**Kick-off: powered shoulder support exoskeleton**

Painters, drywall finishers and fitters work overhead for hours, and their shoulders pay for it. Our dealers want a wearable machine that pushes each upper arm upward and runs on the battery our customers already own. Plan for 3,000 a year.

**What it must do**
- Support each upper arm with 50 N (5 kg), adjustable, from 45° to 135° forward of hanging.
- Follow the arm from 25° behind the body to 135° forward at 180° a second, and also across the chest and out to the side.
- Fit wearers from 160 to 200 cm, adjusted by hand without tools.
- Carry its load to the hips, and give the head a rest for looking up.
- Let both arms go free on pause, loss of power or a broken control lead. An arm that slips out must not let the machine fly up.

**Limits**
- 7 kg plus the 0.6 kg battery, so 7.6 kg as worn.
- Pass an 800 mm doorway with the arms hanging, at any setting.
- It travels in a flat case, so depth should shrink for packing.
- Sanding dust, paint mist and sweat, 5 to 40 °C. What touches the arms must come off for washing.

**Battery interface (fixed)**
- 18 V, 4 Ah, 4 A rated draw (72 W).
- Body 79 mm wide, 112 mm long and 35 mm deep.
- Slide rail with a head 58 mm wide and 6.5 mm thick, on a neck 48 mm wide and 5 mm high.
- Four contacts at 6 mm pitch; a sprung 7.7 mm catch sits 92 mm from the leading end.

**Money**
Works cost should stay under €1,000. Tooling must pay back in two years at this volume, so every tool has to earn its place.

# The design

**What the brief means in numbers**

The cuff must slide along the arm to suit different wearers. At its outermost mark it sits 250 mm below the lift axis, so 50 N needs 12.5 N m at shoulder height. The lift axis lies about 150 mm ahead of the back, so each arm loads the back with 50 × (0.25 + 0.15) = 20 N m. The hips carry the machine and both reactions: 86 + 100 = 186 N.

**1. Store the lift energy; the battery can't deliver it live**

- A geared motor at each shoulder would need 14 N m × 3.14 rad/s = 44 W. Two make 88 W, above the pack's 72 W, and they draw current just to hold still.
- A spring holds for nothing, but can't be freed by a pause key.
- I choose compressed air. One 60 W compressor fills a 0.3 l tank to 9 bar, and holding an arm up uses no air.
- Raising both arms from 30° to 150° takes 2 × 804 mm² × 51 mm at 7.6 bar absolute, about 0.6 l of free air, plus the tubes. Between 9 and 6.6 bar the tank gives 0.3 × 2.4 = 0.72 l.
- One compressor for both arms also serves the cost aim.

**2. A crank whose lever follows the load**

- A 32 mm cylinder lies in each arm housing and pushes on a 30 mm crank fixed to the shoulder piece. At 6.6 bar, less the area of the speed limiter's 4 mm rod (see 3), it gives 0.66 × 792 mm² = 523 N.
- Dead centre is 15° ahead of hanging. The lever is 30 mm at 90° and 19 mm at 150°. Less a tenth for friction, that makes 14 and 8.8 N m.
- Below 30° the cylinder is vented. Up to 45°, where the lever is only 18 mm, the control allows 8 bar, 0.8 × 792 = 634 N, and eases it to 6.6 bar by 90°. At 45° both cylinders and their tubes hold some 25 ml. Filling them takes 25 × 8 = 200 ml of free air and leaves the tank at 9 − 0.2 / 0.3 = 8.3 bar.
- The cylinder's push loads the small bearing (6900) with about two thirds of at most 634 N, 432 N, well inside its static rating of roughly 1.2 kN. The 6902 takes the rest.
- The crank's flanks meet polyurethane pads at −30° and 150°, so the cylinder is not the end stop.

**3. What happens when an arm slips out**

- A bought hydraulic limiter lies inside the hollow piston rod. At 180° a second the piston moves at 0.030 × 3.14 = 0.094 m/s, where the limiter drags by about 20 N. At 0.14 m/s it resists with 700 N, more than the cylinder's 634 N at most. An empty arm can still rise at 0.14 / 0.030 = 4.7 rad/s, 267° a second, and at 45°, where the lever is only 18 mm, at 0.14 / 0.018 = 7.8 rad/s, 446° a second. So the processor vents its cylinder once its sensor shows it rising at over 200° a second. From 45° to 135° the piston needs only 42 mm / 140 mm/s = 0.3 s, so whether the cylinder empties in time must be worked out from the vent valve's flow and tested; if it doesn't, the valve must be larger.
- The vent valves are normally open, so losing power frees the arms.
- The pause key, the power key, a broken controller lead or a watchdog cut the supply to valves and compressor by wire, without the processor.
- Each cylinder has a 9 bar relief valve and the tank a 10 bar one.

**4. Following a shoulder that moves**

- A single upright hinge would have to stand over the wearer's shoulder. A curved rail would collect sanding dust.
- I use a chain of links with seven upright pivots and one freedom, which carries the shoulder piece round the joint from behind and outside.
- The main links are 110 mm long, on 8 mm pins in polymer bushes.
- An arm raised sideways twists the fork link with up to the drive's 14 N m. It therefore has a plain wall on one side and crossed ribs behind it.
- The front link draws out 12 mm when its button is pressed, which flattens the machine for its case.

**5. Fitting 160 to 200 cm**

- Shoulder to hip is about 0.29 of stature, so 40 cm of stature needs 116 mm. The spine blade has eight steps of 15 mm, 120 mm in all.
- Shoulder width changes by about 50 mm a side. Each slider moves 49 mm and is clamped by a cam lever.
- The cuff has five marks, 12 mm apart.

**6. Keeping the load off the shoulder straps**

- Straps alone would hang 186 N on the shoulders being relieved. The load runs instead through slider, yoke, back shell, blade and a 16 mm hip ball into the belt.
- The sliders and yoke are cast aluminium, because each arm's 20 N m twists them. The yoke's legs lead that moment down the front shell.
- Two latch teeth reach 3.8 mm into the blade: 186 / (2 × 3 × 3.8) is about 8 MPa on the flats between their rounded corners. They bear on ledges of the shell, so the latch's pivot pin is spared.
- The ball stud's 8 mm neck sees 186 N × 13 mm / 50 mm³ = 48 MPa, low for stainless steel 303.

**7. One tool for two sides**

Sliders, main links, tongues, sleeves, fork links and cuff shells fit either side, turned over. Each needs one tool instead of two, which is how the tooling budget shapes the chain. Shoulder pieces, arm shells and covers stay handed.

**8. Long shells that shrink differently**

Back and arm shells are each joined at eight posts. One close socket fixes the place and one slot fixes the turn. The other six sockets are 8.5 mm wide, so shrinkage doesn't stop the shells closing.

**Making**

- Shells, main links, link sleeves, blade and belt plates: injection-moulded PA6-GF30, with drafted walls, 2.5 mm in the main shells. Bearing seats are bored after moulding.
- Covers and controller housing: moulded PC-ABS.
- Yoke, sliders, shoulder pieces, link tongues and fork links: die-cast A380, with the pivot bores finished afterwards.
- Barrel, piston and rod: turned aluminium; the rod is 7075-T6.
- Lift shaft, ball stud and clamp pin: turned stainless steel 303.
- Crank, gibs, hip lever and side link: laser-cut stainless steel 304, the side link then bent.
- Pads: pressed foam, but die-cut foam in the shoulder straps and belt wings. Textiles: die-cut, or cut from the roll, and sewn.
- Bought: battery, compressor, tank, valves, sensors, limiters, bearings, buckles, locking bolts.

**Air and cable routes**

- A 4 mm air tube and a sensor cable share a braided sleeve along each chain, with a slack bow inside the back.
- Air enters the arm through the hollow lift shaft and a rotary stem, so no tube bends at the lift joint.
- Tubes at tank pressure are polyamide 12, those to the cylinders polyurethane.
- The tank's outlet is at its lowest point, so condensate leaves with the air.

**Assembly and service**

1. Build each cylinder round its limiter. Lay it with shaft, bearings and crank in the inner arm shell, then close the arm and fit the cuff.
2. Pin each chain to its slider and hang the arm on it.
3. Fit latch, yoke, blade, chassis, air supply and main board in the front shell.
4. Push in the sliders, connect and leak-test, then close the rear shell and fit the clamps and cuff pads.
5. Hang the sewn harness on its two locking bolts, and pin the belt to the blade.
6. Add controller, headrest and battery.

For washing, the harness unhooks and the cuff pads peel off.

**Check against the brief**

| Target | Verdict |
|---|---|
| 50 N, 45° to 135° | Adjustable by the controller's dial. Counted as a 5 kg weight: not shown, as the sums leave hardly any margin. 6.6 bar would miss it at 45°: the lever is only 18 mm there, and 8.3 N m, less the arm housing's own weight, would hold about 45 N at the middle cuff mark and 41 N at the outermost. So the control allows 8 bar there (634 N, still under the limiter's 700 N), easing to 6.6 bar by 90°. At the outermost mark 8.3 × 8 / 6.6 = 10.1 N m covers 8.8 for 50 N and 1.1 for the housing at 45°, and 14.1 N m just covers 12.5 and 1.6 at 90°. That leaves 2%, and at 90° nothing, on guessed friction and weight: both angles to be tested under load. If either falls short, crank or bore must grow, and limiter and tank with it |
| 25° back, 135° forward | Met: 30° and 150° |
| 180° a second | Limiter allows it; valve flow to be tested |
| Across the chest and sideways | To be tested on wearers |
| 160 to 200 cm | By proportion the blade covers it, 120 mm for 116, but the sliders just miss, 49 mm for about 50; to be tested, and their slots lengthened if too short |
| Load to hips, headrest | Provided; comfort to be tested |
| Arms free on pause or fault; no fly-up | To be tested |
| 7.6 kg | Missed: about 8.8 kg estimated, 0.17 kg of it because link tongues and fork links are cast. No cheap change saves 1.2 kg: would the dealers accept it, or should we price magnesium castings and thinner shells? |
| 800 mm doorway | Met with the chains at rest: about 750 mm at the widest setting. With both swung about 30° it comes to some 800 mm, which leaves no clearance: the cuffs must stand out less, or the chains be held in; then to be tested |
| Flat case | About 12 mm less depth, but each arm goes outward by some 50 mm; to be tested with the case |
| Dust, sweat, temperature | To be tested |
| Washable arm contact | Met for the cuff pads, which peel off; the shoulder plates, which an arm may brush, are wiped, or unscrewed and washed |
| 18 V pack, 72 W | Rail, contacts and catch are drawn to the brief. Power not shown: compressor 60 W, four valves 10 W and electronics about 1 W make 71 W, on nominal ratings; full draw and starting peaks to be tested. Above 72 W the control must throttle the compressor |
| €1,000, tooling payback | Not costed; shared tools and one compressor serve it. Open until parts and tools are priced, the tools over 2 × 3,000 machines |

**Weak spots still open**

- After a full lift of both arms the compressor needs about 8 s at 5 l/min. Faster repeats lose support. The dealers must tell us how often both arms go up; a larger tank would carry short bursts.
- The lift shaft's hexagons have only 0.04 mm of play, so some pairs may need fitting by hand. Laser cutting can't hold that: the crank's hexagon needs a finishing cut.

**Tiring links and a runaway arm**

- The link tongue is estimated at 40 MPa, and the fork link at 57 MPa at the very end of its swing. Moulded PA6-GF30 has a fatigue limit near 50. A broken link lets a raised arm drop, so both are cast in A380, good for about 140 MPa. Both need cycling tests. The main links and link sleeves carry the same arm, but are still moulded: their stress must be worked out too, and they must be cast if it comes near 50 MPa.
- The machine can't be released before these links and the venting of a runaway arm have passed their tests.

design.py (build123d, millimetres) builds the pieces and their assembly, and ends with product, the parts list, where each made piece names the folder of its shop programs. Its other words: bodies: what moves as one, the first standing still; joins: how the copies of a body hold; joints: a tree, each at 0 in the pose drawn; after: joints that move first; holds_by: the pair that keeps a setting, or hand, or load; stops: copies that meet at the end of a range; loops: pins that close a linkage; springs: their two ends; cables: drawn only; order: each copy with the way it comes from, and how far; show: about six seconds of the product at work; stands: false if it is held, hung or bolted down; mounted: what a wall, door or bench holds; slings: cloth or cord fast to two bodies; yearly: how many are made in a year; spec: the ratings, loads, sizes and flows of such a product; drives: what moves each axis; tools: tool points with their payload. Part 1 of 5:

FILE: design.py
"""Battery-powered pneumatic shoulder exoskeleton. The wearer looks toward -y; his left side is +x."""

import math
from bisect import bisect
from collections import namedtuple
from functools import cache
from itertools import accumulate

from build123d import *


ADD, CUT, KEEP = Mode.ADD, Mode.SUBTRACT, Mode.INTERSECT
SIDES = (1, -1)  # the wearer's left, then his right
WALL = 2.5
DRAFT = 0.6
SPOT_FACE = 12.7  # width of a flat that is milled across a round
LEAD_IN = 0.5
# A drilled hole; depth is that of the full diameter, and sink the diameter of its countersink.
Bore = namedtuple("Bore", "at along d depth tap tap_depth reamed sink", defaults=(0, 0, False, 0))


def sin(degrees):
    return math.sin(math.radians(degrees))


def cos(degrees):
    return math.cos(math.radians(degrees))


def tan(degrees):
    return math.tan(math.radians(degrees))


def polar(length, angle):
    return Vector(length * cos(angle), length * sin(angle))


def heading(way):
    return math.degrees(math.atan2(way.Y, way.X))


def point(place, *at):
    """Where a point of that frame lies."""
    return (place * Pos(*at)).position


def axis_of(place, *way):
    return point(place, *way) - place.position


# Thread-forming screws: diameter -> pilot hole, clearance hole, head diameter, head height
TAPPING = {2.2: (1.8, 2.5, 4.2, 1.8), 2.9: (2.3, 3.2, 5.5, 2.4), 3.5: (2.8, 3.9, 6.6, 2.9)}
PILOT, CLEAR = TAPPING[3.5][:2]
SMALL_PILOT, SMALL_CLEAR = TAPPING[2.9][:2]
BOSS_D = 7.5
# Sockets on a shell's screw posts take the other shell's bosses. A close round one and a slot that points at it line the shells up;
# the wide ones, the screw holes and the wells of the heads leave room for the shells to shrink differently
SOCKET_H, SOCKET_DRAFT, CLOSE_SOCKET, WIDE_SOCKET = 2, 2, 7.7, 8.5
POST_CLEAR, POST_WELL = 4.3, 7.4

# Back body. Rows: z, half width, front y, rear y, seam y, fullness of the rear and of the front
BACK_ROWS = [(160, 50, 38, 132, 117, 3.5, 5), (196, 60, 38, 140, 116, 3.5, 5), (232, 71, 38, 146, 112, 3.4, 5), (270, 80, 38, 150, 104, 3.2, 5),
             (330, 84, 38, 152, 95, 3, 5), (410, 83, 38, 152, 90, 3, 5), (475, 84, 35, 147, 82, 3, 5), (530, 88, 20, 135, 64, 3, 5),
             (580, 95, -9, 112, 32, 3, 5), (620, 100, -40, 78, 2, 3, 5), (655, 102, -55, 42, -15, 3.2, 5), (685, 102, -56, 24, -19, 3.4, 5), (712, 100, -54, 10, -21, 3.4, 5)]
BACK_TOP, BACK_BOTTOM = 700, 168
# What is left of the body's side view, y and z: a roof, and the scoop that bares the battery
BACK_SIDE = [(-70, BACK_TOP - 2), (-20, BACK_TOP), (170, BACK_TOP - 7), (170, BACK_BOTTOM + 4), (117, BACK_BOTTOM), (107, BACK_BOTTOM + 1, 4),
             (99, 228, 90), (80, 268, 40), (30, 284), (-70, 290)]
SHELL_SCREWS = [(63, 254, 122), (62, 385, 122), (79, 585, 58), (14, 689, 3)]  # x, z, y of the joint
SHELL_LOCATORS = (1, 3)  # the left posts that have the close socket and the slot
GRILLE_Z, GRILLE_PITCH, GRILLE_SLOTS = 300, 6, 14
# A sunk band runs up each side of the rear shell, between a crease (y and z) and the panel in the middle (half of it, x and z).
BAND_DEPTH, BACK_CREASE = 0.5, [(126, 180), (128, 235, 200), (120, 300, 200), (119, 385, 100), (128, 440, 150), (114, 520, 200), (70, 592)]
BACK_PANEL = [(29, 186, 2), (42, 300, 600), (47, 620)]
BOLT_X, BOLT_FACE, BOLT_BACK = 78, -57, -41
CABLE_EXIT, EXIT_Y, EXIT_D = (87, 671), -53, 10  # the hole passes the lead's plug
HEAD_SEAT_Y = -34
HEAD_SEAT = [(30, 630, 8), (91, 688, 12), (93, 720)]  # half of the headrest's pocket, x and z
# The headrest's runners lie on lands of the roof and its peg stands in a socket: these take the head's push, and the hooks far below only keep it on
HEAD_HOOKS, HOOK_W, HOOK_LEDGE = (16, 642), 10, HEAD_SEAT_Y + 9
HEAD_PEG_Z, HEAD_PEG, HEAD_RUNNERS, RUNNER_END = 668, (20, 8), (-52, -30, -10, 10, 30, 52), 8
HARNESS_HOOK = (51, 322)

# Spine blade and its latch
BLADE_W, BLADE_FRONT, BLADE_BACK, BLADE_TOP = 56, 43, 59, 520
BLADE_PITCH, BLADE_STEPS = 15, 8
BLADE_TRAVEL = BLADE_PITCH * BLADE_STEPS
NOTCH_X, NOTCH_Z, NOTCH, TOOTH_REACH = 18, 300, 11, 3.8
STOP_PEG_Z = 294
TOOTH_Z, TOOTH_H = NOTCH_Z + 0.65, NOTCH - 1
LATCH_FACE, LATCH_WALL, LATCH_FRONT, LATCH_BACK = 35, 3.2, 26, 32
# The pivot lies close to the blade, so that a pull on the belt can't lift the teeth out
LATCH_PIVOT, LATCH_SWING, LATCH_SCREW_Z = Vector(0, 40.2, 324.5), 13, 333.5
LATCH_SPRING, LATCH_SPRING_SEAT = (22, 331), 40
BRACKET_HALF, LATCH_EAR = 12, 4

# Hip joint
BARREL, BARREL_D = Vector(0, 57, 150), 24
BALL, BALL_D, NECK_D, STUD_D, HIP_RANGE = Vector(0, 28, 150), 16, 8, 12, 10
BALL_RING, RING_SEAT = (10.77, 2.62), 7  # the O-ring that takes up the ball's play and damps it

DOCK_HALF, DOCK_FLOOR, DOCK_TOP = 42, 117, 283
DOCK_SCREWS = (35, 186)
PACK_W, PACK_FRONT, PACK_BACK, PACK_Z = 79, 70, 105, (160, 272)
RAIL_HALF, RAIL_NECK, RAIL_Y = 29, 24, (110, 116.5)
TERMINAL_Y, TERMINAL_SCREWS, PACK_CATCH_Z, PACK_CATCH_D = 110, (19, 99), 180, 7.7
PACK_BUTTON = (88, 186)

# Chassis and air supply
CHASSIS_Y, CHASSIS_HALF, CHASSIS_Z = BLADE_BACK + 0.25, 54, (289, 596)
CHASSIS_BACK = CHASSIS_Y + WALL
DECK_Y = 72
LOW_SCREW = (36, 295)  # beside the latch's teeth, where the blade pries at the chassis
CHASSIS_SCREWS = [(side * x, z) for side in SIDES for x, z in (LOW_SCREW, (40, 345), (40, 396), (40, 462))]
COMPRESSOR = Vector(0, 97, 333)
COMPRESSOR_FEET = [(-46, 306), (46, 306), (47, 373)]
MANIFOLD, MANIFOLD_SIZE = Vector(0, DECK_Y, 428), (96, 44.45, 19.05)
GALLERY_PITCH, GALLERY_DEPTH = 9, 10
FILL_X, VENT_X, RELIEF_X, VALVE_SCREW = 22, 38, 13, 16
MANIFOLD_SCREWS = [(0, 17), (-10, -17)]
GAUGES = [(7, 0), (-7, 0), (0, -GALLERY_PITCH)]
BOARD, BOARD_SIZE, BOARD_T = Vector(0, DECK_Y, 504), (104, 62), 1.6
BOARD_SCREWS = [(sx * 47.5, sy * 26.5) for sx in SIDES for sy in SIDES]
BUFFER, BUFFER_D, BUFFER_L = Vector(0, 25.5, 592), 63, 116
BUFFER_SCREW, BUFFER_PORT, BUFFER_FOOT_Z = 34, 8, 582
BUFFER_FEET = [(side * BUFFER_SCREW, BUFFER_FOOT_Z) for side in SIDES]
BUFFER_OUTLET = BUFFER + Vector(BUFFER_PORT, 12, -BUFFER_D / 2 - 2)  # under the tank's floor, so that condensate leaves with the air

# Shoulder chain: the left side's pivots in plan
CHAIN_Z, LINK, LINK_GAP, ROCKER = 654, 110, 30, 32
LINK_ANGLE, ROCKER_ANGLE, LUG_ANGLE, CHAIN_RANGE = -5, -25, -30, [-22, 54]
M1 = Vector(126, -11, CHAIN_Z)
A1 = M1 - Vector(0, LINK_GAP)
M2, A2 = M1 + polar(LINK, LINK_ANGLE), A1 + polar(LINK, LINK_ANGLE)
M3 = M2 - Vector(0, LINK)
A3, A4 = M2 + polar(ROCKER, ROCKER_ANGLE), M3 + polar(LINK_GAP, LUG_ANGLE)
SIDE_LINK = (A4 - A3).length
HORN = Vector(LINK, 0) + polar(ROCKER, ROCKER_ANGLE - LINK_ANGLE)
PIN_D, PIN_PRESS, BUSH_D, BUSH_FLANGE = 8, 7.94, 10, 1
KNUCKLE_R, KNUCKLE_HALF, LUG_R, LUG_HALF = 9.5, 17, 9, 4.6
FORK_R, FORK_GAP, FORK_HALF, SLIDER_HALF = 11, 18.15, 25, 35
FORK_BRACE, FORK_WALL, FORK_CREST, FORK_RIB = (56, 93), -8.5, 9.5, 2.8  # along the link; its inner face, and its ribs' crests and thickness
LEAF_SLOT, LEAF_PITCH = 4.2, 8.7
SLEEVE_START, FOLD_X, FOLD_D, FOLD_PRESS = 12, 24, 11, 4.4
FOLD_STOP, FOLD_TRAVEL = Vector(60, 4.5), 12
CHANNEL_T, CHANNEL_GAP, CHANNEL_WEB = 1.52, 5.7, 10.5
SIDE_SCREWS = (SIDE_LINK - 78, SIDE_LINK - 18)
REAR_SCREWS, LINK_BACK, COVER_WALL, COVER_BACK, COVER_RIM = (36, 84), 10, 2, 20, -3
GUIDE_AT, GUIDE_SCREW_Z, GUIDE_BORE = Vector(52, -6, -39), -26, 13

# Width sliders and their clamps
BAR = Pos(105, -18, CHAIN_Z) * Rot(0, 0, -10)
BAR_LENGTH, BAR_HALF, BAR_T, BAR_PLAY = 104, 25, 7, 0.15
WIDTH_PITCH, WIDTH_MARKS = 7, 8
WIDTH_TRAVEL = WIDTH_PITCH * (WIDTH_MARKS - 1)
CLAMP_X, CLAMP_Y, CAM_R, CAM_THROW, CLAMP_FLOOR = -22, 25, 8.5, 0.5, 12
CLAMP_OPEN, CLAMP_SWING, CLAMP_PAD = 90, 170, (21, 40)
WELL_X = 20  # leaves a finger room at the lever's tip
# The yoke and its gibs
YOKE_HALF, LUG_T, LEG_X, LEG_T, LEG_FOOT, LEG_SEAT = 96, 3.5, 62, 5.6, -109, 28
YOKE_SCREWS = [(45, 36, -5, 26), (78, 36, -14, 17), (45, -36, -5, 28), (LEG_X, LEG_FOOT, LEG_SEAT, 11)]  # x, height over the chain, y of the seat, depth of the hole
LEG_BACK = [(-3.2, -37), (12, -56), (LEG_SEAT + LUG_T, -94)]  # y and height
LEG_FRONT = [(21, LEG_FOOT + 5.5), (12, -94), (-10, -63), (-30, -32), (-30, 0), (-18, 26)]
GIB_X, GIB_Z, GIB_PITCH, GIB_T, GIB_EDGE = -31, 31, 28, 1.9, 20.8
CLIP_BACK = 3.8

# Arm. Its frame stands on the lift axis at the seam: x rearward, y up the arm, z outward
LIFT, LEAN, LIFT_RANGE = Vector(272, -170, 560), 4, [-30, 150]  # backward, the arm swings up to the side cover
LEANING = Rot(0, -LEAN, 0) * Plane.YZ.location
ARM = Pos(LIFT) * LEANING
ARM_SIDE = [(46, -332, 34), (121, -332, 34), (124, -32, 150), (42, 68, 45), (-15, 61, 22), (-33, -24, 50), (45, -118, 60)]
ARM_IN, ARM_OUT = -16, 31
# The outer face falls away toward both ends: its outline along the arm and outward, and how far that is turned
ARM_CROWN, ARM_FACET_TURN = [(-400, -9), (-400, 22), (-170, 32), (2, 32), (110, 14), (110, -9)], 18
ARM_SCREWS = [(-2, 47), (-18, -16), (47.5, -109.5), (110, -62), (58, 31), (111, -165), (60, -302), (106, -304)]
ARM_LOCATORS = (1, 7)  # the posts that have the close socket, beside the bearings, and the slot
SHOULDER_OUT, HUB_FACE, HUB_TOP, SHOULDER_RIM = -19, -22.5, -16.8, 6
SHOULDER_SIDE = [(-22, -20, 17), (20, -20, 17), (28, 44, 150), (27, 118, 5), (-15, 118, 16)]
PAD_SCREW, PAD_T, HOSE_NOTCH_Y = (13, 99), 8, 63
# Lift drive
SHAFT_D, SHAFT_HEX, SHAFT_KEY, SHAFT_BORE, SHAFT_NOSE, CLIP_GROOVE, HEX_PLAY = 15, 13, 6.8, 4.2, 12, 10, 0.04
PORT_D, PORT_DEPTH, TUBE_ANGLE = 5, 6, -75
SWIVEL_RING, SWIVEL_SEAT, SWIVEL_HEX, SWIVEL_HEAD, SWIVEL_STEM = (4, 1.5), (6.5, 2), 12.7, 9.7, 7  # O-ring; its seat's diameter and depth
# The seat's lead-in to ISO 3601-2, length and angle; the stem's collar, diameter and length, keeps the ring below it under pressure
SWIVEL_LEAD, SWIVEL_LEAD_ANGLE, SWIVEL_COLLAR = 1.2, 20, (6.3, 1.3)
INNER_BEARING, INNER_BEARING_Z = (15, 28, 7, 19.2), -13  # 6902: bore, outside, width, inner ring
OUTER_BEARING, OUTER_BEARING_Z = (10, 22, 6, 13.8), 12.5  # 6900
# The crank is at dead centre 15 degrees ahead of the hanging arm, so that its lever follows the load's moment up to the top; below 30 degrees the cylinder is vented.
CRANK_R, CRANK_T, CRANK_LEAD, SHIM_T = 30, 6, -15, 0.5
CRANK_HUB, CRANK_HALF, CRANK_NOSE = 11.5, 8.5, 39.5
SHIM_Z = INNER_BEARING_Z + INNER_BEARING[2]
CRANK_Z = SHIM_Z + SHIM_T
FOOT, FOOT_PIN_Z, FOOT_PIN_L = Vector(107, -129, 7.5), -8.5, 35
CRANK_PIN = polar(CRANK_R, heading(FOOT) + CRANK_LEAD) + Vector(0, 0, FOOT.Z)
CYLINDER_LENGTH, SHORTEST = (CRANK_PIN - FOOT).length, math.hypot(FOOT.X, FOOT.Y) - CRANK_R
STROKE = (CRANK_PIN.rotate(Axis.Z, LIFT_RANGE[1]) - FOOT).length - CYLINDER_LENGTH
CYLINDER = Plane(FOOT, x_dir=(0, 0, 1), z_dir=CRANK_PIN - FOOT).location
BORE_D, BARREL_OUT, BARREL_START, BARREL_FLOOR, BARREL_END = 32, 37, 9, 22, 107
EYE_D, EYE_PIN, ROD_D, PISTON_L, PORT_Z, PORT_FLAT = 13, 8, 15, 14, 16.5, 17.5
PISTON_START = BARREL_FLOOR + 1 + CYLINDER_LENGTH - SHORTEST
GLAND_L, GLAND_SEAT, MOUTH_D = 14.5, 7, 33  # the mouth is wider than the seals, which so pass the screw holes untouched
# A hydraulic speed limiter lies in the hollow rod, and its own rod is screwed into the barrel's floor.
DAMPER_D, DAMPER_L, DAMPER_ROD, DAMPER_STROKE, DAMPER_THREAD, DAMPER_SEAT = 12, 80, 4, 55, 5, 3.5
SENSOR_AT, SENSOR_SCREWS, HALL_R, HALL_ANGLES = Vector(0, 29, -25.5), [(-8, 7.5), (8, 7.5)], 15, (45, 135)
MAGNET, MAGNET_FLAT = (20, 24, 2.5), 11.4  # bore, outside, thickness; the flat lies across its poles

# Cuff, in the arm's frame
CUFF = Vector(-24, -226, -55)
CUFF_R, CUFF_LEG, CUFF_HALF, CUFF_BAND, CUFF_T = 78, 42, 54, 22, 3.4
CLOSURE_STUD = Vector(-9, 0, CUFF_R + CUFF_T)
RAIL_X, CUFF_PITCH, CUFF_SCREW = 88, 12, 23
CUFF_TRAVEL = 2 * CUFF_PITCH
CATCH_X, ROCKER_AT, ROCKER_SWING = 72, Vector(92, 0, -26.3), 10


# ---------------------------------------------------------------- Sketches and features

def corners(points):
    """Corners (x, y) or (x, y, radius) with their two neighbours, anticlockwise."""
    spots = [(Vector(p[0], p[1]), p[2] if len(p) > 2 else 0) for p in points]
    if sum(a[0].cross(b[0]).Z for a, b in zip(spots, spots[1:] + spots[:1])) < 0:
        spots.reverse()
    return [(p, r, (spots[k - 1][0] - p).normalized(), (spots[(k + 1) % len(spots)][0] - p).normalized()) for k, (p, r) in enumerate(spots)]


def outline(points):
    """A polygon whose corners may be rounded."""
    runs = []
    for p, r, back, on in corners(points):
        half = math.acos(max(-1, min(1, back.dot(on)))) / 2
        runs.append([p + back * r / math.tan(half), p + (back + on).normalized() * (r / math.sin(half) - r), p + on * r / math.tan(half)] if r else [p])
    edges = []
    for run, after in zip(runs, runs[1:] + runs[:1]):
        if len(run) == 3:
            edges.append(Edge.make_three_point_arc(*run))
        if (after[0] - run[-1]).length > 1e-5:
            edges.append(Edge.make_line(run[-1], after[0]))
    return Face(Wire(edges))


def inset(points, by):
    """The polygon moved inward all round."""
    out = []
    for p, r, back, on in corners(points):
        turn = on.cross(back).Z
        moved = p + (back + on) * by / turn
        out.append((moved.X, moved.Y, max(r - math.copysign(1, turn) * by, 0.5) if r else 0))
    return out


def mirrored(half):
    """A polygon that is symmetric about x = 0, from its right half."""
    return [*half, *((-p[0], *p[1:]) for p in reversed(half) if p[0])]


def level(half):
    """A polygon that is symmetric about y = 0, from its upper half."""
    return [*half, *((p[0], -p[1], *p[2:]) for p in reversed(half) if p[1])]


def rect(x0, x1, y0, y1, r=0):
    return outline([(x0, y0, r), (x1, y0, r), (x1, y1, r), (x0, y1, r)])


def tile(x, y, w, h, r=0):
    return rect(x - w / 2, x + w / 2, y - h / 2, y + h / 2, r)


def disc(x, y, d):
    return Face(Wire.make_circle(d / 2, Plane((x, y, 0))))


def slot(a, b, d, end_d=None):
    """Two circles and their tangents."""
    a, b, ra, rb = Vector(*a), Vector(*b), d / 2, (end_d or d) / 2
    way, spread = heading(b - a), math.degrees(math.acos((ra - rb) / (b - a).length))
    p = [a + polar(ra, way + spread), a - polar(ra, way), a + polar(ra, way - spread), b + polar(rb, way - spread), b + polar(rb, way), b + polar(rb, way + spread)]
    return Face(Wire([Edge.make_three_point_arc(*p[:3]), Edge.make_line(p[2], p[3]), Edge.make_three_point_arc(*p[3:]), Edge.make_line(p[5], p[0])]))


def truss(x0, x1, y0, y1, bays, rib):
    """The triangular pockets between zigzag ribs."""
    xs = [x0 + (x1 - x0) * k / bays for k in range(bays + 1)]
    nodes = [(x0, y1), *((x, (y0, y1)[k % 2]) for k, x in enumerate(xs)), (x1, (y1, y0)[bays % 2])]
    return [outline([(x, y, 0.8) for x, y, _ in inset(nodes[k:k + 3], rib / 2)]) for k in range(bays + 1)]


def lattice(x0, x1, half, rib):
    """The pockets between two sets of diagonal ribs that cross, two bays long and two high."""
    steps = range(-2, 3)
    cells = [[((x0 + x1) / 2 + a * (x1 - x0) / 4, b * half / 2) for a, b in ((i - 1, j), (i, j - 1), (i + 1, j), (i, j + 1)) if a in steps and b in steps]
             for i in steps for j in steps if (i + j) % 2]
    return [outline([(x, y, 1) for x, y, _ in inset(cell, rib / 2)]) for cell in cells]


def hexagon(across, x=0, y=0):
    return outline([(x + across / 2 / cos(30) * cos(a), y + across / 2 / cos(30) * sin(a)) for a in range(0, 360, 60)])


def keyed_hexagon(play=0):
    """The corners of the lift shaft's hexagons. One is cut off, so that crank and shoulder go on in one position only."""
    r, flat = (SHAFT_HEX + play) / 2 / cos(30), SHAFT_KEY + play / 2
    return [(flat, (r - flat) * tan(60)), *((r * cos(a), r * sin(a)) for a in range(60, 360, 60)), (flat, (flat - r) * tan(60))]


def along(plane, faces, start, end, draft=0, mode=ADD):
    """Extrudes sketches from one level of a plane to another; with draft they narrow on the way."""
    faces = [f if (f.normal_at().Z > 0) == (end > start) else -f for f in (faces if isinstance(faces, list) else [faces])]
    add([plane.offset(start) * extrude(f, amount=abs(end - start), taper=draft, mode=Mode.PRIVATE).solid() for f in faces], mode=mode)


def along_x(faces, x0, x1, draft=0, mode=ADD):
    along(Plane.YZ, faces, x0, x1, draft, mode)


def along_y(faces, y0, y1, draft=0, mode=ADD):
    along(Plane.XZ, faces, -y0, -y1, draft, mode)


def along_z(faces, z0, z1, draft=0, mode=ADD):
    along(Plane.XY, faces, z0, z1, draft, mode)


def turned(profile, place=Location(), mode=ADD):
    """Revolves corners (radius, z) about a frame's z."""
    revolve(place * (Plane.XZ * outline(profile)), Axis(place.position, axis_of(place, 0, 0, 1)), mode=mode)


def aim(at, way):
    """A frame whose z points that way."""
    return Plane(Vector(*at), z_dir=Vector(*way)).location


def drill(holes):
    """Drilled holes, with the drill's point; threads are plain at their major diameter."""
    for h in holes:
        mouth = [(h.tap / 2, 0), (h.tap / 2, h.tap_depth), (h.d / 2, h.tap_depth)] if h.tap else [(h.sink / 2, 0), (h.d / 2, (h.sink - h.d) / 2)] if h.sink else [(h.d / 2, 0)]
        turned([(0, 0), *dict.fromkeys([*mouth, (h.d / 2, h.depth)]), (0, h.depth + h.d / 2 / tan(59))], aim(h.at, h.along), CUT)


def post_sockets(posts, way, locators):
    """Cuts the sockets, each with its lead-in, from their floors at these points toward that way."""
    close, slotted = (Vector(*posts[k]) for k in locators)
    line, stretch = close - slotted, (WIDE_SOCKET - CLOSE_SOCKET) / 2
    for k, at in enumerate(posts):
        floor = Plane(at, x_dir=line - way * line.dot(way), z_dir=way)
        d = CLOSE_SOCKET if k in locators else WIDE_SOCKET
        for wider, bottom, draft in ((SOCKET_H * tan(SOCKET_DRAFT), 0, SOCKET_DRAFT), (LEAD_IN, SOCKET_H - 2 * LEAD_IN, 45)):
            rim = slot((-stretch, 0), (stretch, 0), d + 2 * wider) if k == locators[1] else disc(0, 0, d + 2 * wider)
            along(floor, rim, SOCKET_H, bottom, draft, CUT)


def other_hand(piece, about):
    with BuildPart() as part:
        add(mirror(piece, about, mode=Mode.PRIVATE))
    return part.part


def section(x, y0, y1, z0, z1, n, mid, slope, side):
    """The outline across X at x: y0 to y1 wide at height mid, z0 to z1 high. n: 2 an ellipse, 3 full, 6 nearly square; (above, below) if they differ. Both halves lean in from mid by slope, the draft."""
    y, half, edges = (y0 + y1) / 2, (y1 - y0) / 2, []
    for high, power in zip((z1 - mid, z0 - mid), n if isinstance(n, tuple) else (n, n)):
        if abs(high) < 1e-6:
            edges.append(Edge.make_line((x, y1, mid), (x, y0, mid)))
            continue
        lean = min(slope * abs(high), 0.6 * half)
        turns = [k * math.pi / 400 for k in range(401)]
        rise = [abs(math.sin(t)) ** (2 / power) if 0 < k < 400 else 0 for k, t in enumerate(turns)]
        fine = [Vector(x, y + (half - lean * r) * math.copysign(abs(math.cos(t)) ** (2 / power), math.cos(t)), mid + high * r) for t, r in zip(turns, rise)]
        run = [0, *accumulate((b - a).length for a, b in zip(fine, fine[1:]))]
        spots = [(bisect(run, s := run[-1] * k / 12) - 1, s) for k in range(1, 12)]
        points = [fine[0], *(fine[i] + (fine[i + 1] - fine[i]) * ((s - run[i]) / (run[i + 1] - run[i])) for i, s in spots), fine[-1]]
        ways = [Vector(0, -lean, way * high).normalized() * (run[-1] / 12) for way in (1, -1)]
        edges.append(Edge.make_spline(points, ways, parameters=list(range(13)), scale=False))
    return Wire([edges[side < 0], Edge.make_line((x, y0, mid), (x, y1, mid))] if side else edges)


def even(rows):
    """Rows at even steps, on curves that pass through the given ones and never overshoot them: a loft through uneven sections bulges."""
    flat = [(*r[:5], *(r[5] if isinstance(r[5], tuple) else (r[5], r[5])), r[6]) for r in rows]
    steps = [math.hypot(b[0] - a[0], max(abs(v - u) for u, v in zip(a[1:5], b[1:5]))) for a, b in zip(flat, flat[1:])]
    rates = [[(v - u) / h for u, v in zip(a, b)] for a, b, h in zip(flat, flat[1:], steps)]
    slopes = [rates[0], *([2 * p * q / (p + q) if p * q > 0 else 0 for p, q in zip(a, b)] for a, b in zip(rates, rates[1:])), rates[-1]]
    out, count = [], min(max(round(sum(steps) / 15), 20), 40)
    for i in range(count):
        s, k = i * sum(steps) / (count - 1), 0
        while k < len(steps) - 1 and s > steps[k]:
            s, k = s - steps[k], k + 1
        t, h = s / steps[k], steps[k]
        r = [(1 + 2 * t) * (1 - t) ** 2 * a + t * (1 - t) ** 2 * h * p + t * t * (3 - 2 * t) * b + t * t * (t - 1) * h * q for a, b, p, q in zip(flat[k], flat[k + 1], slopes[k], slopes[k + 1])]
        out.append((*r[:5], (r[5], r[6]), r[7]))
    return out


def laid(rows, wall):
    """The rows of the room inside a wall, which runs 1 past both ends."""
    if wall:
        slope = lambda k, i: (rows[min(k + 1, len(rows) - 1)][i] - rows[max(k - 1, 0)][i]) / (rows[min(k + 1, len(rows) - 1)][0] - rows[max(k - 1, 0)][0])
        rows = [(r[0], *(r[i] + wall * math.hypot(1, slope(k, i)) * (1 if i % 2 else -1) for i in range(1, 5)), *r[5:]) for k, r in enumerate(rows)]
        rows = [(rows[0][0] - 1, *rows[0][1:]), *rows[1:-1], (rows[-1][0] + 1, *rows[-1][1:])]
    return even(rows)


def body(rows, wall, side, at, draft=1.5):
    """The half above (side 1) or below (-1) the seam of a smooth solid through rows (x, y0, y1, z0, z1, n, mid); with a wall, the room inside it."""
    rows = [(*r[:6], r[6] - side * bool(wall)) for r in laid(rows, wall)]
    return Solid.make_loft([at * section(*r, tan(draft), side) for r in rows])


# ---------------------------------------------------------------- Back body

UPRIGHT = Plane((0, 0, 0), x_dir=(0, 0, 1), z_dir=(0, 1, 0))
BACK_LOFT = [(z, -half, half, front, rear, (rear_n, front_n), seam) for z, half, front, rear, seam, rear_n, front_n in BACK_ROWS]
SHELL_POSTS = [(side * x, z, y) for side in SIDES for x, z, y in SHELL_SCREWS]
YOKE_POSTS = [(side * x, CHAIN_Z + z, y) for side in SIDES for x, z, y, _ in YOKE_SCREWS]
SPRUE_Z = 400  # drilled out
FRONT_HOLES = [Bore((0, BOLT_FACE - 1, SPRUE_Z), (0, 1, 0), 8, 100),
               *(Bore((side * BOLT_X, BOLT_FACE, CHAIN_Z), (0, 1, 0), 6.8, 21, 8, 19) for side in SIDES)]
BAR_PLANE = Plane(BAR * Plane.XZ.location)  # its levels count forward from the slider's middle


def seam_y(z):
    low, high = next((a, b) for a, b in zip(BACK_ROWS, BACK_ROWS[1:]) if z <= b[0])
    return low[4] + (high[4] - low[4]) * (z - low[0]) / (high[0] - low[0])


@cache
def back_skin(side, wall=0):
    """The rear (1) or front (-1) half of the back body, or the room inside its wall."""
    with BuildPart() as skin:
        add(body(BACK_LOFT, wall, side, UPRIGHT))
        along_x(outline(inset(BACK_SIDE, wall)), -120, 120, mode=KEEP)
    return skin.part


@cache
def front_windows():
    """The openings for the dock, the harness clips, their bolts and the controller's cable."""
    with BuildPart() as windows:
        along_y(rect(-DOCK_HALF - 3.8, DOCK_HALF + 3.8, 150, DOCK_TOP + 3.8, 3), 20, 125, DRAFT)
        along_y([rect(side * (BOLT_X - 12.5), side * (BOLT_X + 12.5), CHAIN_Z - 39, CHAIN_Z - 9, 2) for side in SIDES], -62, -26, 1)
        along_y([disc(side * BOLT_X, CHAIN_Z, 6.6) for side in SIDES], BOLT_FACE, BOLT_BACK, DRAFT)
        along_y(disc(*CABLE_EXIT, EXIT_D + 0.1), EXIT_Y, EXIT_Y + 3, 1)
        along_y(disc(*CABLE_EXIT, EXIT_D + 2.6), EXIT_Y + 14, EXIT_Y + 2.8, 1)
    return windows.part


@cache
def nose_windows():
    """The core passes through the wall here and forms the nose of each hook."""
    x, z = HARNESS_HOOK
    with BuildPart() as windows:
        along_y([rect(side * (x - 2.8), side * (x + 2.8), z - 10.8, z - 5.8) for side in SIDES], 45, 33.9, 1)
    return windows.part


@cache
def tooth_windows():
    with BuildPart() as windows:
        along_y([tile(side * NOTCH_X, NOTCH_Z + 1, NOTCH + 1, NOTCH + 2, 1) for side in SIDES], LATCH_FACE, LATCH_FACE + LATCH_WALL, 1)
    return windows.part


@cache
def slider_mouths(side):
    with BuildPart() as mouths:
        along_y([rect(s * 92, s * 112, CHAIN_Z - 26.8, CHAIN_Z + 26.8) for s in SIDES], -17 - side * 16, -17 + side * 8.6, 1)
        along_x(rect(-17 - side * 30, -17 + side * 8.8, CHAIN_Z - 27, CHAIN_Z + 27, 3), -120, 120, mode=KEEP)
    return mouths.part


@cache
def make_front_shell(holes=tuple(FRONT_HOLES)):
    seat = mirrored(HEAD_SEAT)
    with BuildPart() as room:
        add(back_skin(-1, WALL))
        along_y(outline(inset(seat, -WALL)), -70, HEAD_SEAT_Y + WALL, 2, CUT)
        for x, z, y in SHELL_POSTS:  # wells for the screws
            along_y(disc(x, z, 13 + (y + 70) * 2 * tan(DRAFT)), -70, y + 20, DRAFT, CUT)
        along_y([disc(side * BOLT_X, CHAIN_Z, 16.4) for side in SIDES], -70, BOLT_BACK, 1, CUT)
        for x, z, y in YOKE_POSTS:
            along_y(disc(x, z, BOSS_D + 1.2), max(y - 65, -70), y, DRAFT, CUT)
        for x, z, y in ((LEG_X, CHAIN_Z + LEG_FOOT, LEG_SEAT - 1), (*LOW_SCREW, 52)):  # ribs that tie these posts to the side walls
            along_y([rect(side * x, side * 100, z - 1.1, z + 1.1) for side in SIDES], y - 17, y, DRAFT, CUT)
    with BuildPart() as shell:
        add(back_skin(-1))
        along_y(outline(seat), -70, HEAD_SEAT_Y, 2, CUT)
        along_y([disc(side * BOLT_X, CHAIN_Z, 19.4) for side in SIDES], BOLT_FACE + 13, BOLT_FACE, 3)  # seats of the locking bolts
        add(room.part, mode=CUT)
        for x, z, y in SHELL_POSTS:
            along_y(disc(x, z, 12.2), seam_y(z) - 12, y + SOCKET_H, DRAFT)
            along_y(disc(x, z, POST_WELL + (y + 70) * 2 * tan(DRAFT)), -70, y - WALL, DRAFT, CUT)
            along_y(disc(x, z, POST_CLEAR), y - WALL, y, mode=CUT)
        post_sockets([(x, y, z) for x, z, y in SHELL_POSTS], Vector(0, 1, 0), SHELL_LOCATORS)
        # flat seat of the blade latch, with the cups of its springs
        along_y(rect(-39, 39, DOCK_TOP + 5, 352, 4), 39.5, LATCH_FACE, 10)
        along_y(rect(-32, 32, DOCK_TOP + 10, 347, 3), 42, LATCH_FACE + LATCH_WALL, 10, CUT)
        along_y([tile(side * LATCH_SPRING[0], LATCH_SPRING[1] + 1.2, 9.4, 11.6, 4.5) for side in SIDES], LATCH_FACE + 2, LATCH_SPRING_SEAT + 2.2, 1)
        # The latch's teeth bear on two ledges right beside the blade, and so carry the load in shear. The ledges' ribs shut the latch's pin in
        ledge, rib = TOOTH_Z + TOOTH_H / 2, BRACKET_HALF + LATCH_EAR + 1.2
        along_y([outline([(side * x, z) for x, z in ((10.5, ledge), (25.5, ledge), (25.5, ledge + 4), (rib + 2, ledge + 4), (rib + 2, LATCH_SPRING[1]), (rib, LATCH_SPRING[1]),
                                                     (rib, ledge + 4), (10.5, ledge + 4))]) for side in SIDES], LATCH_FACE + 3, BLADE_FRONT - 0.4, DRAFT)
        along_y([tile(side * LATCH_SPRING[0], LATCH_SPRING[1] + 1.2, 5.4, 7.6, 2.5) for side in SIDES], LATCH_FACE, LATCH_SPRING_SEAT, 1, CUT)
        along_y([tile(0, LATCH_PIVOT.Z, 2 * (BRACKET_HALF + LATCH_EAR + 1), 8.3, 0.5), disc(0, LATCH_SCREW_Z, SMALL_CLEAR + 0.2)], LATCH_FACE, 43, DRAFT, CUT)
        add(tooth_windows(), mode=CUT)
        # runners for the blade, bosses for the chassis, hooks for the back panel
        along_y([rect(side * 24.5, side * 27, 354, 452) for side in SIDES], 39.2, BLADE_FRONT - 0.3, 1)
        along_y([rect(side * 24.5, side * 27, DOCK_TOP + 6, 322) for side in SIDES], LATCH_FACE + 2, BLADE_FRONT - 0.3, 1)
        for x, z in CHASSIS_SCREWS:
            along_y(disc(x, z, BOSS_D + 0.4), 39.4 if z < 452 else 37.6, CHASSIS_Y, DRAFT)
        along_y([disc(x, z, PILOT) for x, z in CHASSIS_SCREWS], CHASSIS_Y, CHASSIS_Y - 16, mode=CUT)
        along_y([tile(side * HARNESS_HOOK[0], HARNESS_HOOK[1] - 2, 4, 16, 1.5) for side in SIDES], 40.3, 31.5, 1)
        add(nose_windows(), mode=CUT)
        for (x, z, y), (*_, depth) in zip(YOKE_POSTS, 2 * YOKE_SCREWS):
            if y > seam_y(z):
                along_y(disc(x, z, BOSS_D), seam_y(z) - 2, y, DRAFT)
            along_y(disc(x, z, PILOT), y, y - depth, mode=CUT)
        along_y(disc(*CABLE_EXIT, EXIT_D + 7), EXIT_Y + 9, EXIT_Y, 3)  # seat of the cable's grommet
        along_y([tile(side * HEAD_HOOKS[0], HEAD_HOOKS[1], 8.2, HOOK_W + 6, 2) for side in SIDES], HEAD_SEAT_Y + 1, HOOK_LEDGE, 1)  # collars of the headrest's hooks
        along_y([tile(side * HEAD_HOOKS[0], HEAD_HOOKS[1], 4.2, HOOK_W + 1.8) for side in SIDES], HEAD_SEAT_Y, HOOK_LEDGE, DRAFT, CUT)
        along_y(tile(0, HEAD_PEG_Z, HEAD_PEG[0] + 5, HEAD_PEG[1] + 5, 4), HEAD_SEAT_Y + 1, HOOK_LEDGE, 1)
        along_y(tile(0, HEAD_PEG_Z, HEAD_PEG[0] + 0.6, HEAD_PEG[1] + 0.25, 2), HEAD_SEAT_Y, HOOK_LEDGE, DRAFT, CUT)
        add(front_windows(), mode=CUT)
        add(slider_mouths(-1), mode=CUT)
        drill(holes)
    return shell.part


@cache
def rear_windows():
    """The cooling grilles, the holes of the clamp pads and the battery's way in."""
    with BuildPart() as windows:
        for k in range(GRILLE_SLOTS):
            z, shorter = GRILLE_Z + k * GRILLE_PITCH, 3 * max(3 - k, 0) + 2 * max(k - 10, 0)
            along_y(tile(62, z, 27 - shorter, 3.6, 1.2), 155, 108, DRAFT)
        along(BAR_PLANE, tile(CLAMP_X, 0, CLAMP_PAD[0] + 2.6, CLAMP_PAD[1] + 2.6, 7), -CLAMP_FLOOR - 1, -CLAMP_FLOOR + 3.5, 12)
        mirror(about=Plane.YZ)
        along_y(rect(-DOCK_HALF, DOCK_HALF, 160, BACK_BOTTOM + 6), 108, DOCK_FLOOR + 3.5, 1)
    return windows.part


@cache
def hose_mouths():
    with BuildPart() as mouths:
        along_y([rect(s * 88, s * 112, 606, 619, 4) for s in SIDES], -16, 22, 1)
    return mouths.part


def lever_wells(wall):
    """The two hollows that the clamp levers lie in."""
    with BuildPart() as wells:
        along_y(rect(WELL_X - wall, 130, CHAIN_Z - 26 - wall, CHAIN_Z + 26 + wall, 6 + wall), 70, -20, 1.5)
        along(BAR_PLANE, tile(0, 0, 300, 100), wall - CLAMP_FLOOR, 40, mode=CUT)
        mirror(about=Plane.YZ)
    return wells.part


def sunk_band():
    with BuildPart() as band:
        along_x(outline([*BACK_CREASE, (160, BACK_CREASE[-1][1] + 10), (160, BACK_CREASE[0][1] - 2)]), -110, 110)
        along_y(outline(mirrored(BACK_PANEL)), 60, 162, DRAFT, CUT)
        add(body(BACK_LOFT, BAND_DEPTH, 1, UPRIGHT), mode=CUT)
    return band.part


@cache
def make_rear_shell():
    posts = [*SHELL_POSTS, *((side * DOCK_SCREWS[0], DOCK_SCREWS[1], DOCK_FLOOR + WALL + 0.6) for side in SIDES)]
    with BuildPart() as room:
        add(back_skin(1, WALL))
        add(lever_wells(WALL), mode=CUT)
        for x, z, y in posts:
            along_y(disc(x, z, BOSS_D + 1), y + 45, max(y, seam_y(z) + 3), DRAFT, CUT)
    with BuildPart() as shell:
        add(back_skin(1))
        add(sunk_band(), mode=CUT)
        add(lever_wells(0), mode=CUT)
        add(room.part, mode=CUT)
        for x, z, y in posts:
            if y < seam_y(z) + 3:
                along_y(disc(x, z, BOSS_D - 0.3), seam_y(z) + 5, y, DRAFT)
            along_y(disc(x, z, PILOT), y, y + 12, mode=CUT)
        along_y([rect(x - 2, x + 2, BACK_TOP - 1.8, BACK_TOP) for x in HEAD_RUNNERS], BACK_SIDE[1][0], RUNNER_END + 1, DRAFT)  # lands for the headrest's runners
        add(rear_windows(), mode=CUT)
        add(slider_mouths(1), mode=CUT)
        add(hose_mouths(), mode=CUT)
    return shell.part


# ---------------------------------------------------------------- Inside the back body

YOKE_BAR = Pos(0, 0, -CHAIN_Z) * BAR

YOKE_BACK = BAR_T + BAR_PLAY


def yoke_holes(places, d, depth, tap, tap_depth):
    """Tapped holes square to both sliders; places: along, behind and above the slider's middle."""
    way = axis_of(YOKE_BAR, 0, -1, 0)
    return [Bore(Vector(side * p.X, p.Y, p.Z), Vector(side * way.X, way.Y, 0), d, depth, tap, tap_depth) for side in SIDES for p in (point(YOKE_BAR, *at) for at in places)]


CLAMP_HOLES = yoke_holes([(CLAMP_X, 0.5 - BAR_T, 0)], 5, 19, 6, 17)
GIB_HOLES = yoke_holes([(GIB_X + end * GIB_PITCH / 2, YOKE_BACK, up * GIB_Z) for end in SIDES for up in SIDES], 3.3, 9.5, 4, 7.5)
YOKE_HOLES = [*CLAMP_HOLES, *GIB_HOLES, Bore((0, -38, 0), (0, 1, 0), 8, 34)]  # the last takes the sprue away


def bar_y(x, offset):
    """The y of a face that lies so far behind the slider's middle."""
    return BAR.position.Y + offset / cos(BAR.orientation.Z) + (x - BAR.position.X) * tan(BAR.orientation.Z)


def vee(front, back, half):
    """The plan of the two slider channels between two of their levels."""
    return outline([(-half, bar_y(half, front)), (0, bar_y(0, front)), (half, bar_y(half, front)), (half, bar_y(half, back)), (0, bar_y(0, back)), (-half, bar_y(half, back))])


def yoke_channel():
    """Its floor has one width all along, and guides the sliders' front edges."""
    floor, mouth = BAR_T + 0.1, -20
    with BuildPart() as channel:
        along(Plane(YOKE_BAR * Plane.XZ.location), tile(-50, 0, 140, 2 * (BAR_HALF + 0.1 + BAR_PLAY + (floor - mouth) * tan(1.2))), mouth, floor, 1.2)
        along_z(rect(0, 130, -60, 60), -40, 40, mode=KEEP)
        mirror(about=Plane.YZ)
    return channel.part


@cache
def lug_reliefs():
    """Room for the screw heads behind the beam's lugs."""
    with BuildPart() as reliefs:
        for x, z, y in YOKE_POSTS:
            if abs(x) != LEG_X:
                along_y(tile(x, z - CHAIN_Z - math.copysign(0.6, z - CHAIN_Z), 11.4, 14.2), y + LUG_T + 10, y + LUG_T, 1)
    return reliefs.part


@cache
def make_yoke(holes=tuple(YOKE_HOLES)):
    """The beam that carries both sliders. Its legs take the arms' moment down past the shell's openings."""
    flange = BAR_HALF + 4.3
    with BuildPart() as yoke:
        along_y(outline(mirrored([(YOKE_HALF, flange, 2), (YOKE_HALF, 7 - flange), (YOKE_HALF - 4, -flange)])), 12, -34, 1.2)
        along_z(vee(-BAR_T - 3.6, YOKE_BACK, 130), -40, 40, mode=KEEP)
        with BuildPart():
            along_y([slot((h.at.X * 0.985 - 0.8, h.at.Z), (h.at.X * 0.985 + 0.8, h.at.Z), 9.4) for h in GIB_HOLES], 0, -24, 1)
            along_y([tile(side * LEG_X, -34, LEG_T - 1, 9) for side in SIDES], 0, -24, 1)
            along_z(vee(-BAR_T + 1.5, YOKE_BACK, 130), -40, 40, mode=KEEP)
        with BuildPart():
            along_y([rect(side * (LEG_X - LEG_T / 2), side * (LEG_X + LEG_T / 2), LEG_FOOT, 30) for side in SIDES], LEG_SEAT + LUG_T, -31, 1)
            along_x(outline([(-18, -28), (-6, -28), *LEG_BACK, (LEG_SEAT + LUG_T, LEG_FOOT + 5.5), *LEG_FRONT]), -80, 80, mode=KEEP)
        for x, z, y in YOKE_POSTS:
            height = z - CHAIN_Z
            along_y(slot((x, height - math.copysign(7, height)), (x, height), 10), y + LUG_T, y, 2)
            along_y(disc(x, height, 4.4), y + LUG_T, y, 3, CUT)
        for h in CLAMP_HOLES:
            along_y(slot((h.at.X * 0.985 - 2, 0), (h.at.X * 0.985 + 2, 0), 9.5), h.at.Y - 2, h.at.Y - 12.5, 1)
        # Ribs stand close behind the harness clips, and keep them on their bolts.
        along_y([tile(side * BOLT_X, z, 3.6, high, 1) for side in SIDES for z, high in ((-13, 19.4), (5.8, 5))], -22, BOLT_BACK + CLIP_BACK + 0.4, 1.5)
        add(yoke_channel(), mode=CUT)
        add(lug_reliefs(), mode=CUT)
        for h in CLAMP_HOLES:  # cored for the drill
            along_y(disc(h.at.X * 0.99, 0, 2.7), h.at.Y + 1, h.at.Y - 10, 1, CUT)
        drill(holes)
    return yoke.part


@cache
def make_slider_gib():
    """Closes the yoke's channel over one edge of a slider, so that the clamp only has to keep the width."""
    with BuildPart() as gib:
        along_z(rect(-GIB_PITCH / 2 - 5, GIB_PITCH / 2 + 5, GIB_EDGE - GIB_Z, 5, 2), 0, GIB_T)
        along_z([disc(end * GIB_PITCH / 2, 0, 4.3) for end in SIDES], 0, GIB_T, mode=CUT)
    return gib.part


@cache
def make_chassis():
    """The plate behind the blade that carries the air supply and the main board."""
    posts = [(MANIFOLD.X - x, MANIFOLD.Z + z) for x, z in MANIFOLD_SCREWS]
    small = [(x, BOARD.Z + z) for x, z in BOARD_SCREWS]
    with BuildPart() as chassis:
        along_y(rect(-CHASSIS_HALF, CHASSIS_HALF, *CHASSIS_Z, 6), CHASSIS_Y, CHASSIS_BACK + 3.5, 1)
        along_y(rect(-CHASSIS_HALF + 2, CHASSIS_HALF - 2, CHASSIS_Z[0] + 2, CHASSIS_Z[1] - 2, 4), CHASSIS_BACK + 3.5, CHASSIS_BACK, 1, CUT)
        along_y([rect(side * 20, side * 22, CHASSIS_Z[0] + 1, CHASSIS_Z[1] - 1) for side in SIDES], CHASSIS_BACK, CHASSIS_BACK + 3, 1)
        along_y([rect(side * (BLADE_W / 2 + 0.25), side * (BLADE_W / 2 + 2.7), CHASSIS_Z[0] + 1, BLADE_TOP) for side in SIDES], CHASSIS_Y, BLADE_FRONT + 1, DRAFT)
        along_y(disc(0, STOP_PEG_Z, 6), CHASSIS_Y, BLADE_BACK - 5, DRAFT)
        along_y([disc(x, z, BOSS_D) for x, z in posts] + [disc(x, z, 6.4) for x, z in small], CHASSIS_BACK, DECK_Y, 1)
        along_y([disc(x, z, PILOT) for x, z in posts] + [disc(x, z, SMALL_PILOT) for x, z in small], DECK_Y, CHASSIS_Y, mode=CUT)
        along_y([disc(x, z, CLEAR) for x, z in CHASSIS_SCREWS] + [disc(x, z, 4.4) for x, z in (*COMPRESSOR_FEET, *BUFFER_FEET)], CHASSIS_Y, CHASSIS_BACK, mode=CUT)
        along_y([tile(0, z, 30, 36, 6) for z in (490, 545)] + [tile(0, BUFFER_FOOT_Z, 30, 12, 4)], CHASSIS_Y, CHASSIS_BACK, mode=CUT)
    return chassis.part


DOCK_MOUTH = [(42, DOCK_TOP - 3), (70, 271), (86, 254), (98, 226), (106.5, BACK_BOTTOM + 3)]  # its edge, y and z
DOCK_HOLES = [Bore((side * DOCK_SCREWS[0], DOCK_FLOOR - 2, DOCK_SCREWS[1]), (0, 1, 0), CLEAR, 6) for side in SIDES] + [
    Bore((0, DOCK_FLOOR - 2, PACK_CATCH_Z), (0, 1, 0), 8, 6)]


@cache
def make_battery_dock(holes=tuple(DOCK_HOLES)):
    top = DOCK_TOP + WALL
    with BuildPart() as bay:
        along_z(rect(-DOCK_HALF - 0.2, DOCK_HALF + 0.2, 20, DOCK_FLOOR + 0.9, 2), BACK_BOTTOM, DOCK_TOP, DRAFT)
        for side in SIDES:  # the rails that the pack hangs on
            along_z(rect(side * (RAIL_NECK + 0.3), side * 50, PACK_BACK + 0.4, RAIL_Y[0] - 0.3), DOCK_TOP, 200, DRAFT, CUT)
        along_z([disc(side * TERMINAL_SCREWS[0], TERMINAL_SCREWS[1], 6.4) for side in SIDES], DOCK_TOP, DOCK_TOP - 7, 1, CUT)
    with BuildPart() as dock:
        along_z(rect(-DOCK_HALF - 2.6, DOCK_HALF + 2.6, 20, DOCK_FLOOR + 3.3, 4), BACK_BOTTOM + 3, top, DRAFT)
        along_x(outline([(41, top + 1), *DOCK_MOUTH, (130, BACK_BOTTOM + 3), (130, top + 1)]), -60, 60, mode=KEEP)
        add(bay.part, mode=CUT)
        along_z(rect(-BLADE_W / 2 - 3.2, BLADE_W / 2 + 3.2, 30, BLADE_BACK + 1), DOCK_TOP - 1, top, mode=CUT)
        along_z(tile(0, TERMINAL_Y, 26, 8, 1), DOCK_TOP, top, mode=CUT)
        along_z([disc(side * TERMINAL_SCREWS[0], TERMINAL_SCREWS[1], SMALL_PILOT) for side in SIDES], top, DOCK_TOP - 7, mode=CUT)
        drill(holes)
    return dock.part


def manifold_holes():
    """Supply, two cylinder and exhaust galleries along the block, and the valves' ports and screws in its face. Supply and both cylinders have a relief valve."""
    half, top = MANIFOLD_SIZE[0] / 2, MANIFOLD_SIZE[2]
    level = top - GALLERY_DEPTH
    gallery = lambda side, y, depth: Bore((side * half, y, level), (-side, 0, 0), 4.2, depth, 5, 7)
    port = lambda x, y: Bore((x, y, top), (0, 0, -1), 2, GALLERY_DEPTH)
    holes = [gallery(side, y, depth) for side in SIDES for y, depth in ((-GALLERY_PITCH, half + 1), (0, half - 4), (GALLERY_PITCH, 13))]
    holes += [port(side * x, y) for side in SIDES for x, y in ((FILL_X, -GALLERY_PITCH), (FILL_X, 0), (VENT_X, 0), (VENT_X, GALLERY_PITCH))]
    holes += [Bore((side * x, up * VALVE_SCREW, top), (0, 0, -1), 2.5, 10, 3, 8) for side in SIDES for x in (FILL_X, VENT_X) for up in SIDES]
    holes += [Bore((x, y, top), (0, 0, -1), 4.2, GALLERY_DEPTH, 5, 6) for x, y in GAUGES]
    holes += [Bore((side * RELIEF_X, MANIFOLD_SIZE[1] / 2, level), (0, -1, 0), 4.2, MANIFOLD_SIZE[1] / 2, 5, 6) for side in SIDES]
    return holes + [Bore((x, y, top), (0, 0, -1), CLEAR, top + 1) for x, y in MANIFOLD_SCREWS]


@cache
def make_manifold():
    with BuildPart() as manifold:
        along_z(tile(0, 0, *MANIFOLD_SIZE[:2]), 0, MANIFOLD_SIZE[2])
        drill(manifold_holes())
    return manifold.part


def make_main_board():
    with BuildPart() as board:
        along_z(tile(0, 0, *BOARD_SIZE, 2), 0, BOARD_T)
        along_z([disc(x, y, SMALL_CLEAR) for x, y in BOARD_SCREWS], 0, BOARD_T, mode=CUT)
    return board.part


# ---------------------------------------------------------------- Spine blade, latch and hip joint

BLADE_PARTING = BLADE_BACK - 0.5
BLADE_HOLES = [Bore(BARREL + Vector(BLADE_W / 2 + 1, 0, 0), (-1, 0, 0), 5.97, BLADE_W + 2, reamed=True), Bore((0, 44, BARREL.Z), (0, 1, 0), STUD_D + 0.1, BARREL.Y - 37.3)]


@cache
def make_spine_blade(holes=tuple(BLADE_HOLES)):
    half, floor = BLADE_W / 2, BLADE_BACK - 3.5
    with BuildPart() as blade:
        for end in (BLADE_FRONT - 1, BARREL.Y + BARREL_D / 2 + 1):
            along_y(outline(mirrored([(half, 120), (half, BLADE_TOP, 6)])), BLADE_PARTING, end, DRAFT)
        with BuildPart(mode=KEEP):
            along_x(outline([(BLADE_FRONT, 190), (BARREL.Y - 11.9, BARREL.Z), (BARREL.Y + 11.4, BARREL.Z + 3), (BLADE_BACK, 200), (BLADE_BACK, BLADE_TOP + 8), (BLADE_FRONT, BLADE_TOP + 8)]), -40, 40)
            along_x(disc(BARREL.Y, BARREL.Z, BARREL_D), -40, 40)
        pockets = [tile(side * NOTCH_X, NOTCH_Z + k * BLADE_PITCH, NOTCH, NOTCH, 1.2) for side in SIDES for k in range(-1, BLADE_STEPS + 2)]
        pockets += [tile(side * NOTCH_X, z, NOTCH, h, 2) for side in SIDES for z, h in ((247.8, 21), (269, 15), *((BLADE_TOP - 14 - k * 25.7, 23) for k in range(3)))]
        pockets += [rect(-9.5, 9.5, 237.2, BLADE_TOP - 3, 2)]
        along_y(pockets, BLADE_FRONT - 0.1, floor, 1, CUT)
        along_y(slot((0, 270), (0, BLADE_TOP - 14), 16), floor, floor - 0.9, 10)  # the land that carries the scale
        along_y([outline([(side * 14, 266, 0.5), (side * 21, 262.5, 0.5), (side * 21, 269.5, 0.5)]) for side in SIDES], floor - 1, BLADE_BACK + 1, 1, CUT)  # its two pointers
        with BuildPart(mode=CUT):  # five slots, whose floors follow the back
            along_y([rect(k * 10.9 - 4.1, k * 10.9 + 4.1, 165.5 if k else 158.6, 234.2, 2.4) for k in range(-2, 3)], BLADE_FRONT - 0.1, 68, 1)
            along_x(outline([(40, 150), (BARREL.Y + 8.4, 150), (floor, 199), (floor, 240), (40, 240)]), -40, 40, mode=KEEP)
        along_y(slot((0, STOP_PEG_Z), (0, STOP_PEG_Z + BLADE_TRAVEL), 6.3), floor - 1, BLADE_BACK + 1, mode=CUT)
        along_y([tile(6.5, NOTCH_Z - 18 + k * BLADE_PITCH, 4, 1) for k in range(BLADE_STEPS + 1)], floor - 1, floor - 0.4, mode=CUT)  # the scale
        for end in (BARREL.Y - 14, BARREL.Y + 14):  # the barrel's ribs
            along_y([rect(side * x - 1.8, side * x + 1.8, 130, 163) for side in SIDES for x in (9, 15.9, 22.8)] + [rect(-1.9, 1.9, 130, 142.2)], end, BLADE_PARTING, 1, CUT)
        along_y(disc(0, BARREL.Z, STUD_D - 0.2), 40, BARREL.Y + 7, DRAFT, CUT)
        drill(holes)
    return blade.part


STUD_HOLES = [Bore((STUD_D / 2 + 1, 0, BARREL.Y - BALL.Y), (-1, 0, 0), 6.1, STUD_D + 2)]
BALL_TIP, NECK_R = 0.5 - BALL_D / 2, 2.5
STUD_NECK, STUD_END = 13, BARREL.Y - BALL.Y + 6.5


@cache
def make_ball_stud(holes=tuple(STUD_HOLES)):
    with BuildPart() as stud:
        Sphere(BALL_D / 2)
        turned([(0, 0), (NECK_D / 2, 0), (NECK_D / 2, STUD_NECK), (STUD_D / 2, STUD_NECK + 2), (STUD_D / 2, STUD_END - 0.5), (STUD_D / 2 - 0.5, STUD_END), (0, STUD_END)])
        fillet([edge for edge in stud.edges().filter_by(GeomType.CIRCLE) if abs(edge.radius - NECK_D / 2) < 0.01], NECK_R)
        along_z(disc(0, 0, 20), -BALL_D / 2, BALL_TIP, mode=CUT)
        drill(holes)
    return stud.part


LATCH_HOLES = [Bore(LATCH_PIVOT + Vector(18, 0, 0), (-1, 0, 0), 3.1, 36)]  # the pin slips through latch and bracket


@cache
def make_blade_latch(holes=tuple(LATCH_HOLES)):
    front, back, notch, pivot = LATCH_FRONT, LATCH_BACK, BRACKET_HALF + 0.4, LATCH_PIVOT
    shape = mirrored([(notch, 314, 2), (notch, 335, 1.5), (32, 335, 1.5), (32, 321, 1), (29, 319), (27, 290, 12)])
    with BuildPart() as latch:
        along_y(outline(shape), back, front, 2)
        along_y(outline(mirrored([(10, 311.5), (15, 311.5), (15, 320), (26.3, 320), (24.5, 292.5, 9.5)])), back, front + WALL, 1, CUT)
        along_y([rect(side * 16.4, side * 29.8, 322.2, 333.6, 1) for side in SIDES], back, front + 2, 1, CUT)
        along_y([disc(side * LATCH_SPRING[0], LATCH_SPRING[1], 3.3) for side in SIDES], front + 1, front + 4.5, 3)
        along_y(slot((-9, 297), (9, 297), 2), front, back, mode=CUT)
        for side in SIDES:  # teeth that drop into the blade's pockets, and the heel that rests on the shell
            along_y(tile(side * NOTCH_X, TOOTH_Z, 5, TOOTH_H, 1), front + 1, BLADE_FRONT + TOOTH_REACH, DRAFT)
            along_y(tile(side * 26.2, 310, 3, 8), front + 1, LATCH_FACE, 1)
        with BuildPart():  # the ears that reach through the shell to the pivot
            along_y([tile(side * (notch + LATCH_EAR / 2), pivot.Z, LATCH_EAR, 8) for side in SIDES], back - 1, pivot.Y + 3, DRAFT)
            along_x(slot((back - 2, pivot.Z), (pivot.Y, pivot.Z), 6, 5.3), -20, 20, mode=KEEP)
        drill(holes)
    return latch.part


@cache
def make_latch_bracket(holes=tuple(LATCH_HOLES)):
    """The block in the latch's notch; its lugs stand in the shell's window and carry the pivot."""
    face, top, bottom = LATCH_FRONT - 2, 339, 317
    with BuildPart() as bracket:
        along_y(rect(-BRACKET_HALF, BRACKET_HALF, bottom, top, 2.5), LATCH_FACE, face, 1)
        along_y(rect(3.5 - BRACKET_HALF, BRACKET_HALF - 3.5, bottom + 2, top - 2, 1), LATCH_FACE, face + 2, 1, CUT)
        along_y(outline(mirrored([(3.2, top - 1), (3.2, LATCH_SCREW_Z - 3.2, 2.8)])), face + 1, LATCH_FACE, 1)
        along_y(disc(0, LATCH_SCREW_Z, SMALL_PILOT), LATCH_FACE, face + 2, mode=CUT)
        along_y([tile(side * (BRACKET_HALF - 1.8), LATCH_PIVOT.Z, 3.4, 8.1, 0.5) for side in SIDES], LATCH_FACE, BLADE_FRONT - 0.3, DRAFT)
        drill(holes)
    return bracket.part

# ---------------------------------------------------------------- Width sliders and shoulder chains

def pin_holes(places, d, half, reamed=True):
    return [Bore((x, y, half + 1), (0, 0, -1), d, 2 * half + 2, reamed=reamed) for x, y in places]


def pivot_holes(places, d, half):
    """Reamed for a bush or a pin, and countersunk at both ends."""
    ends = [Bore((*at[:2], up * half), (0, 0, -up), round(d - 0.2, 1), 1, sink=round(d) + 2 * LEAD_IN) for at in places for up in SIDES]
    return pin_holes(places, d, half) + ends


def leaf_slots(x0, x1):
    return [tile((x0 + x1) / 2, k * LEAF_PITCH, x1 - x0, LEAF_SLOT, 1.2) for k in (-1, 0, 1)]


SLIDER_BAR = Pos(-M1) * BAR
SLIDER_HOLES = pivot_holes([(0, 0), (0, -LINK_GAP)], PIN_PRESS, SLIDER_HALF)
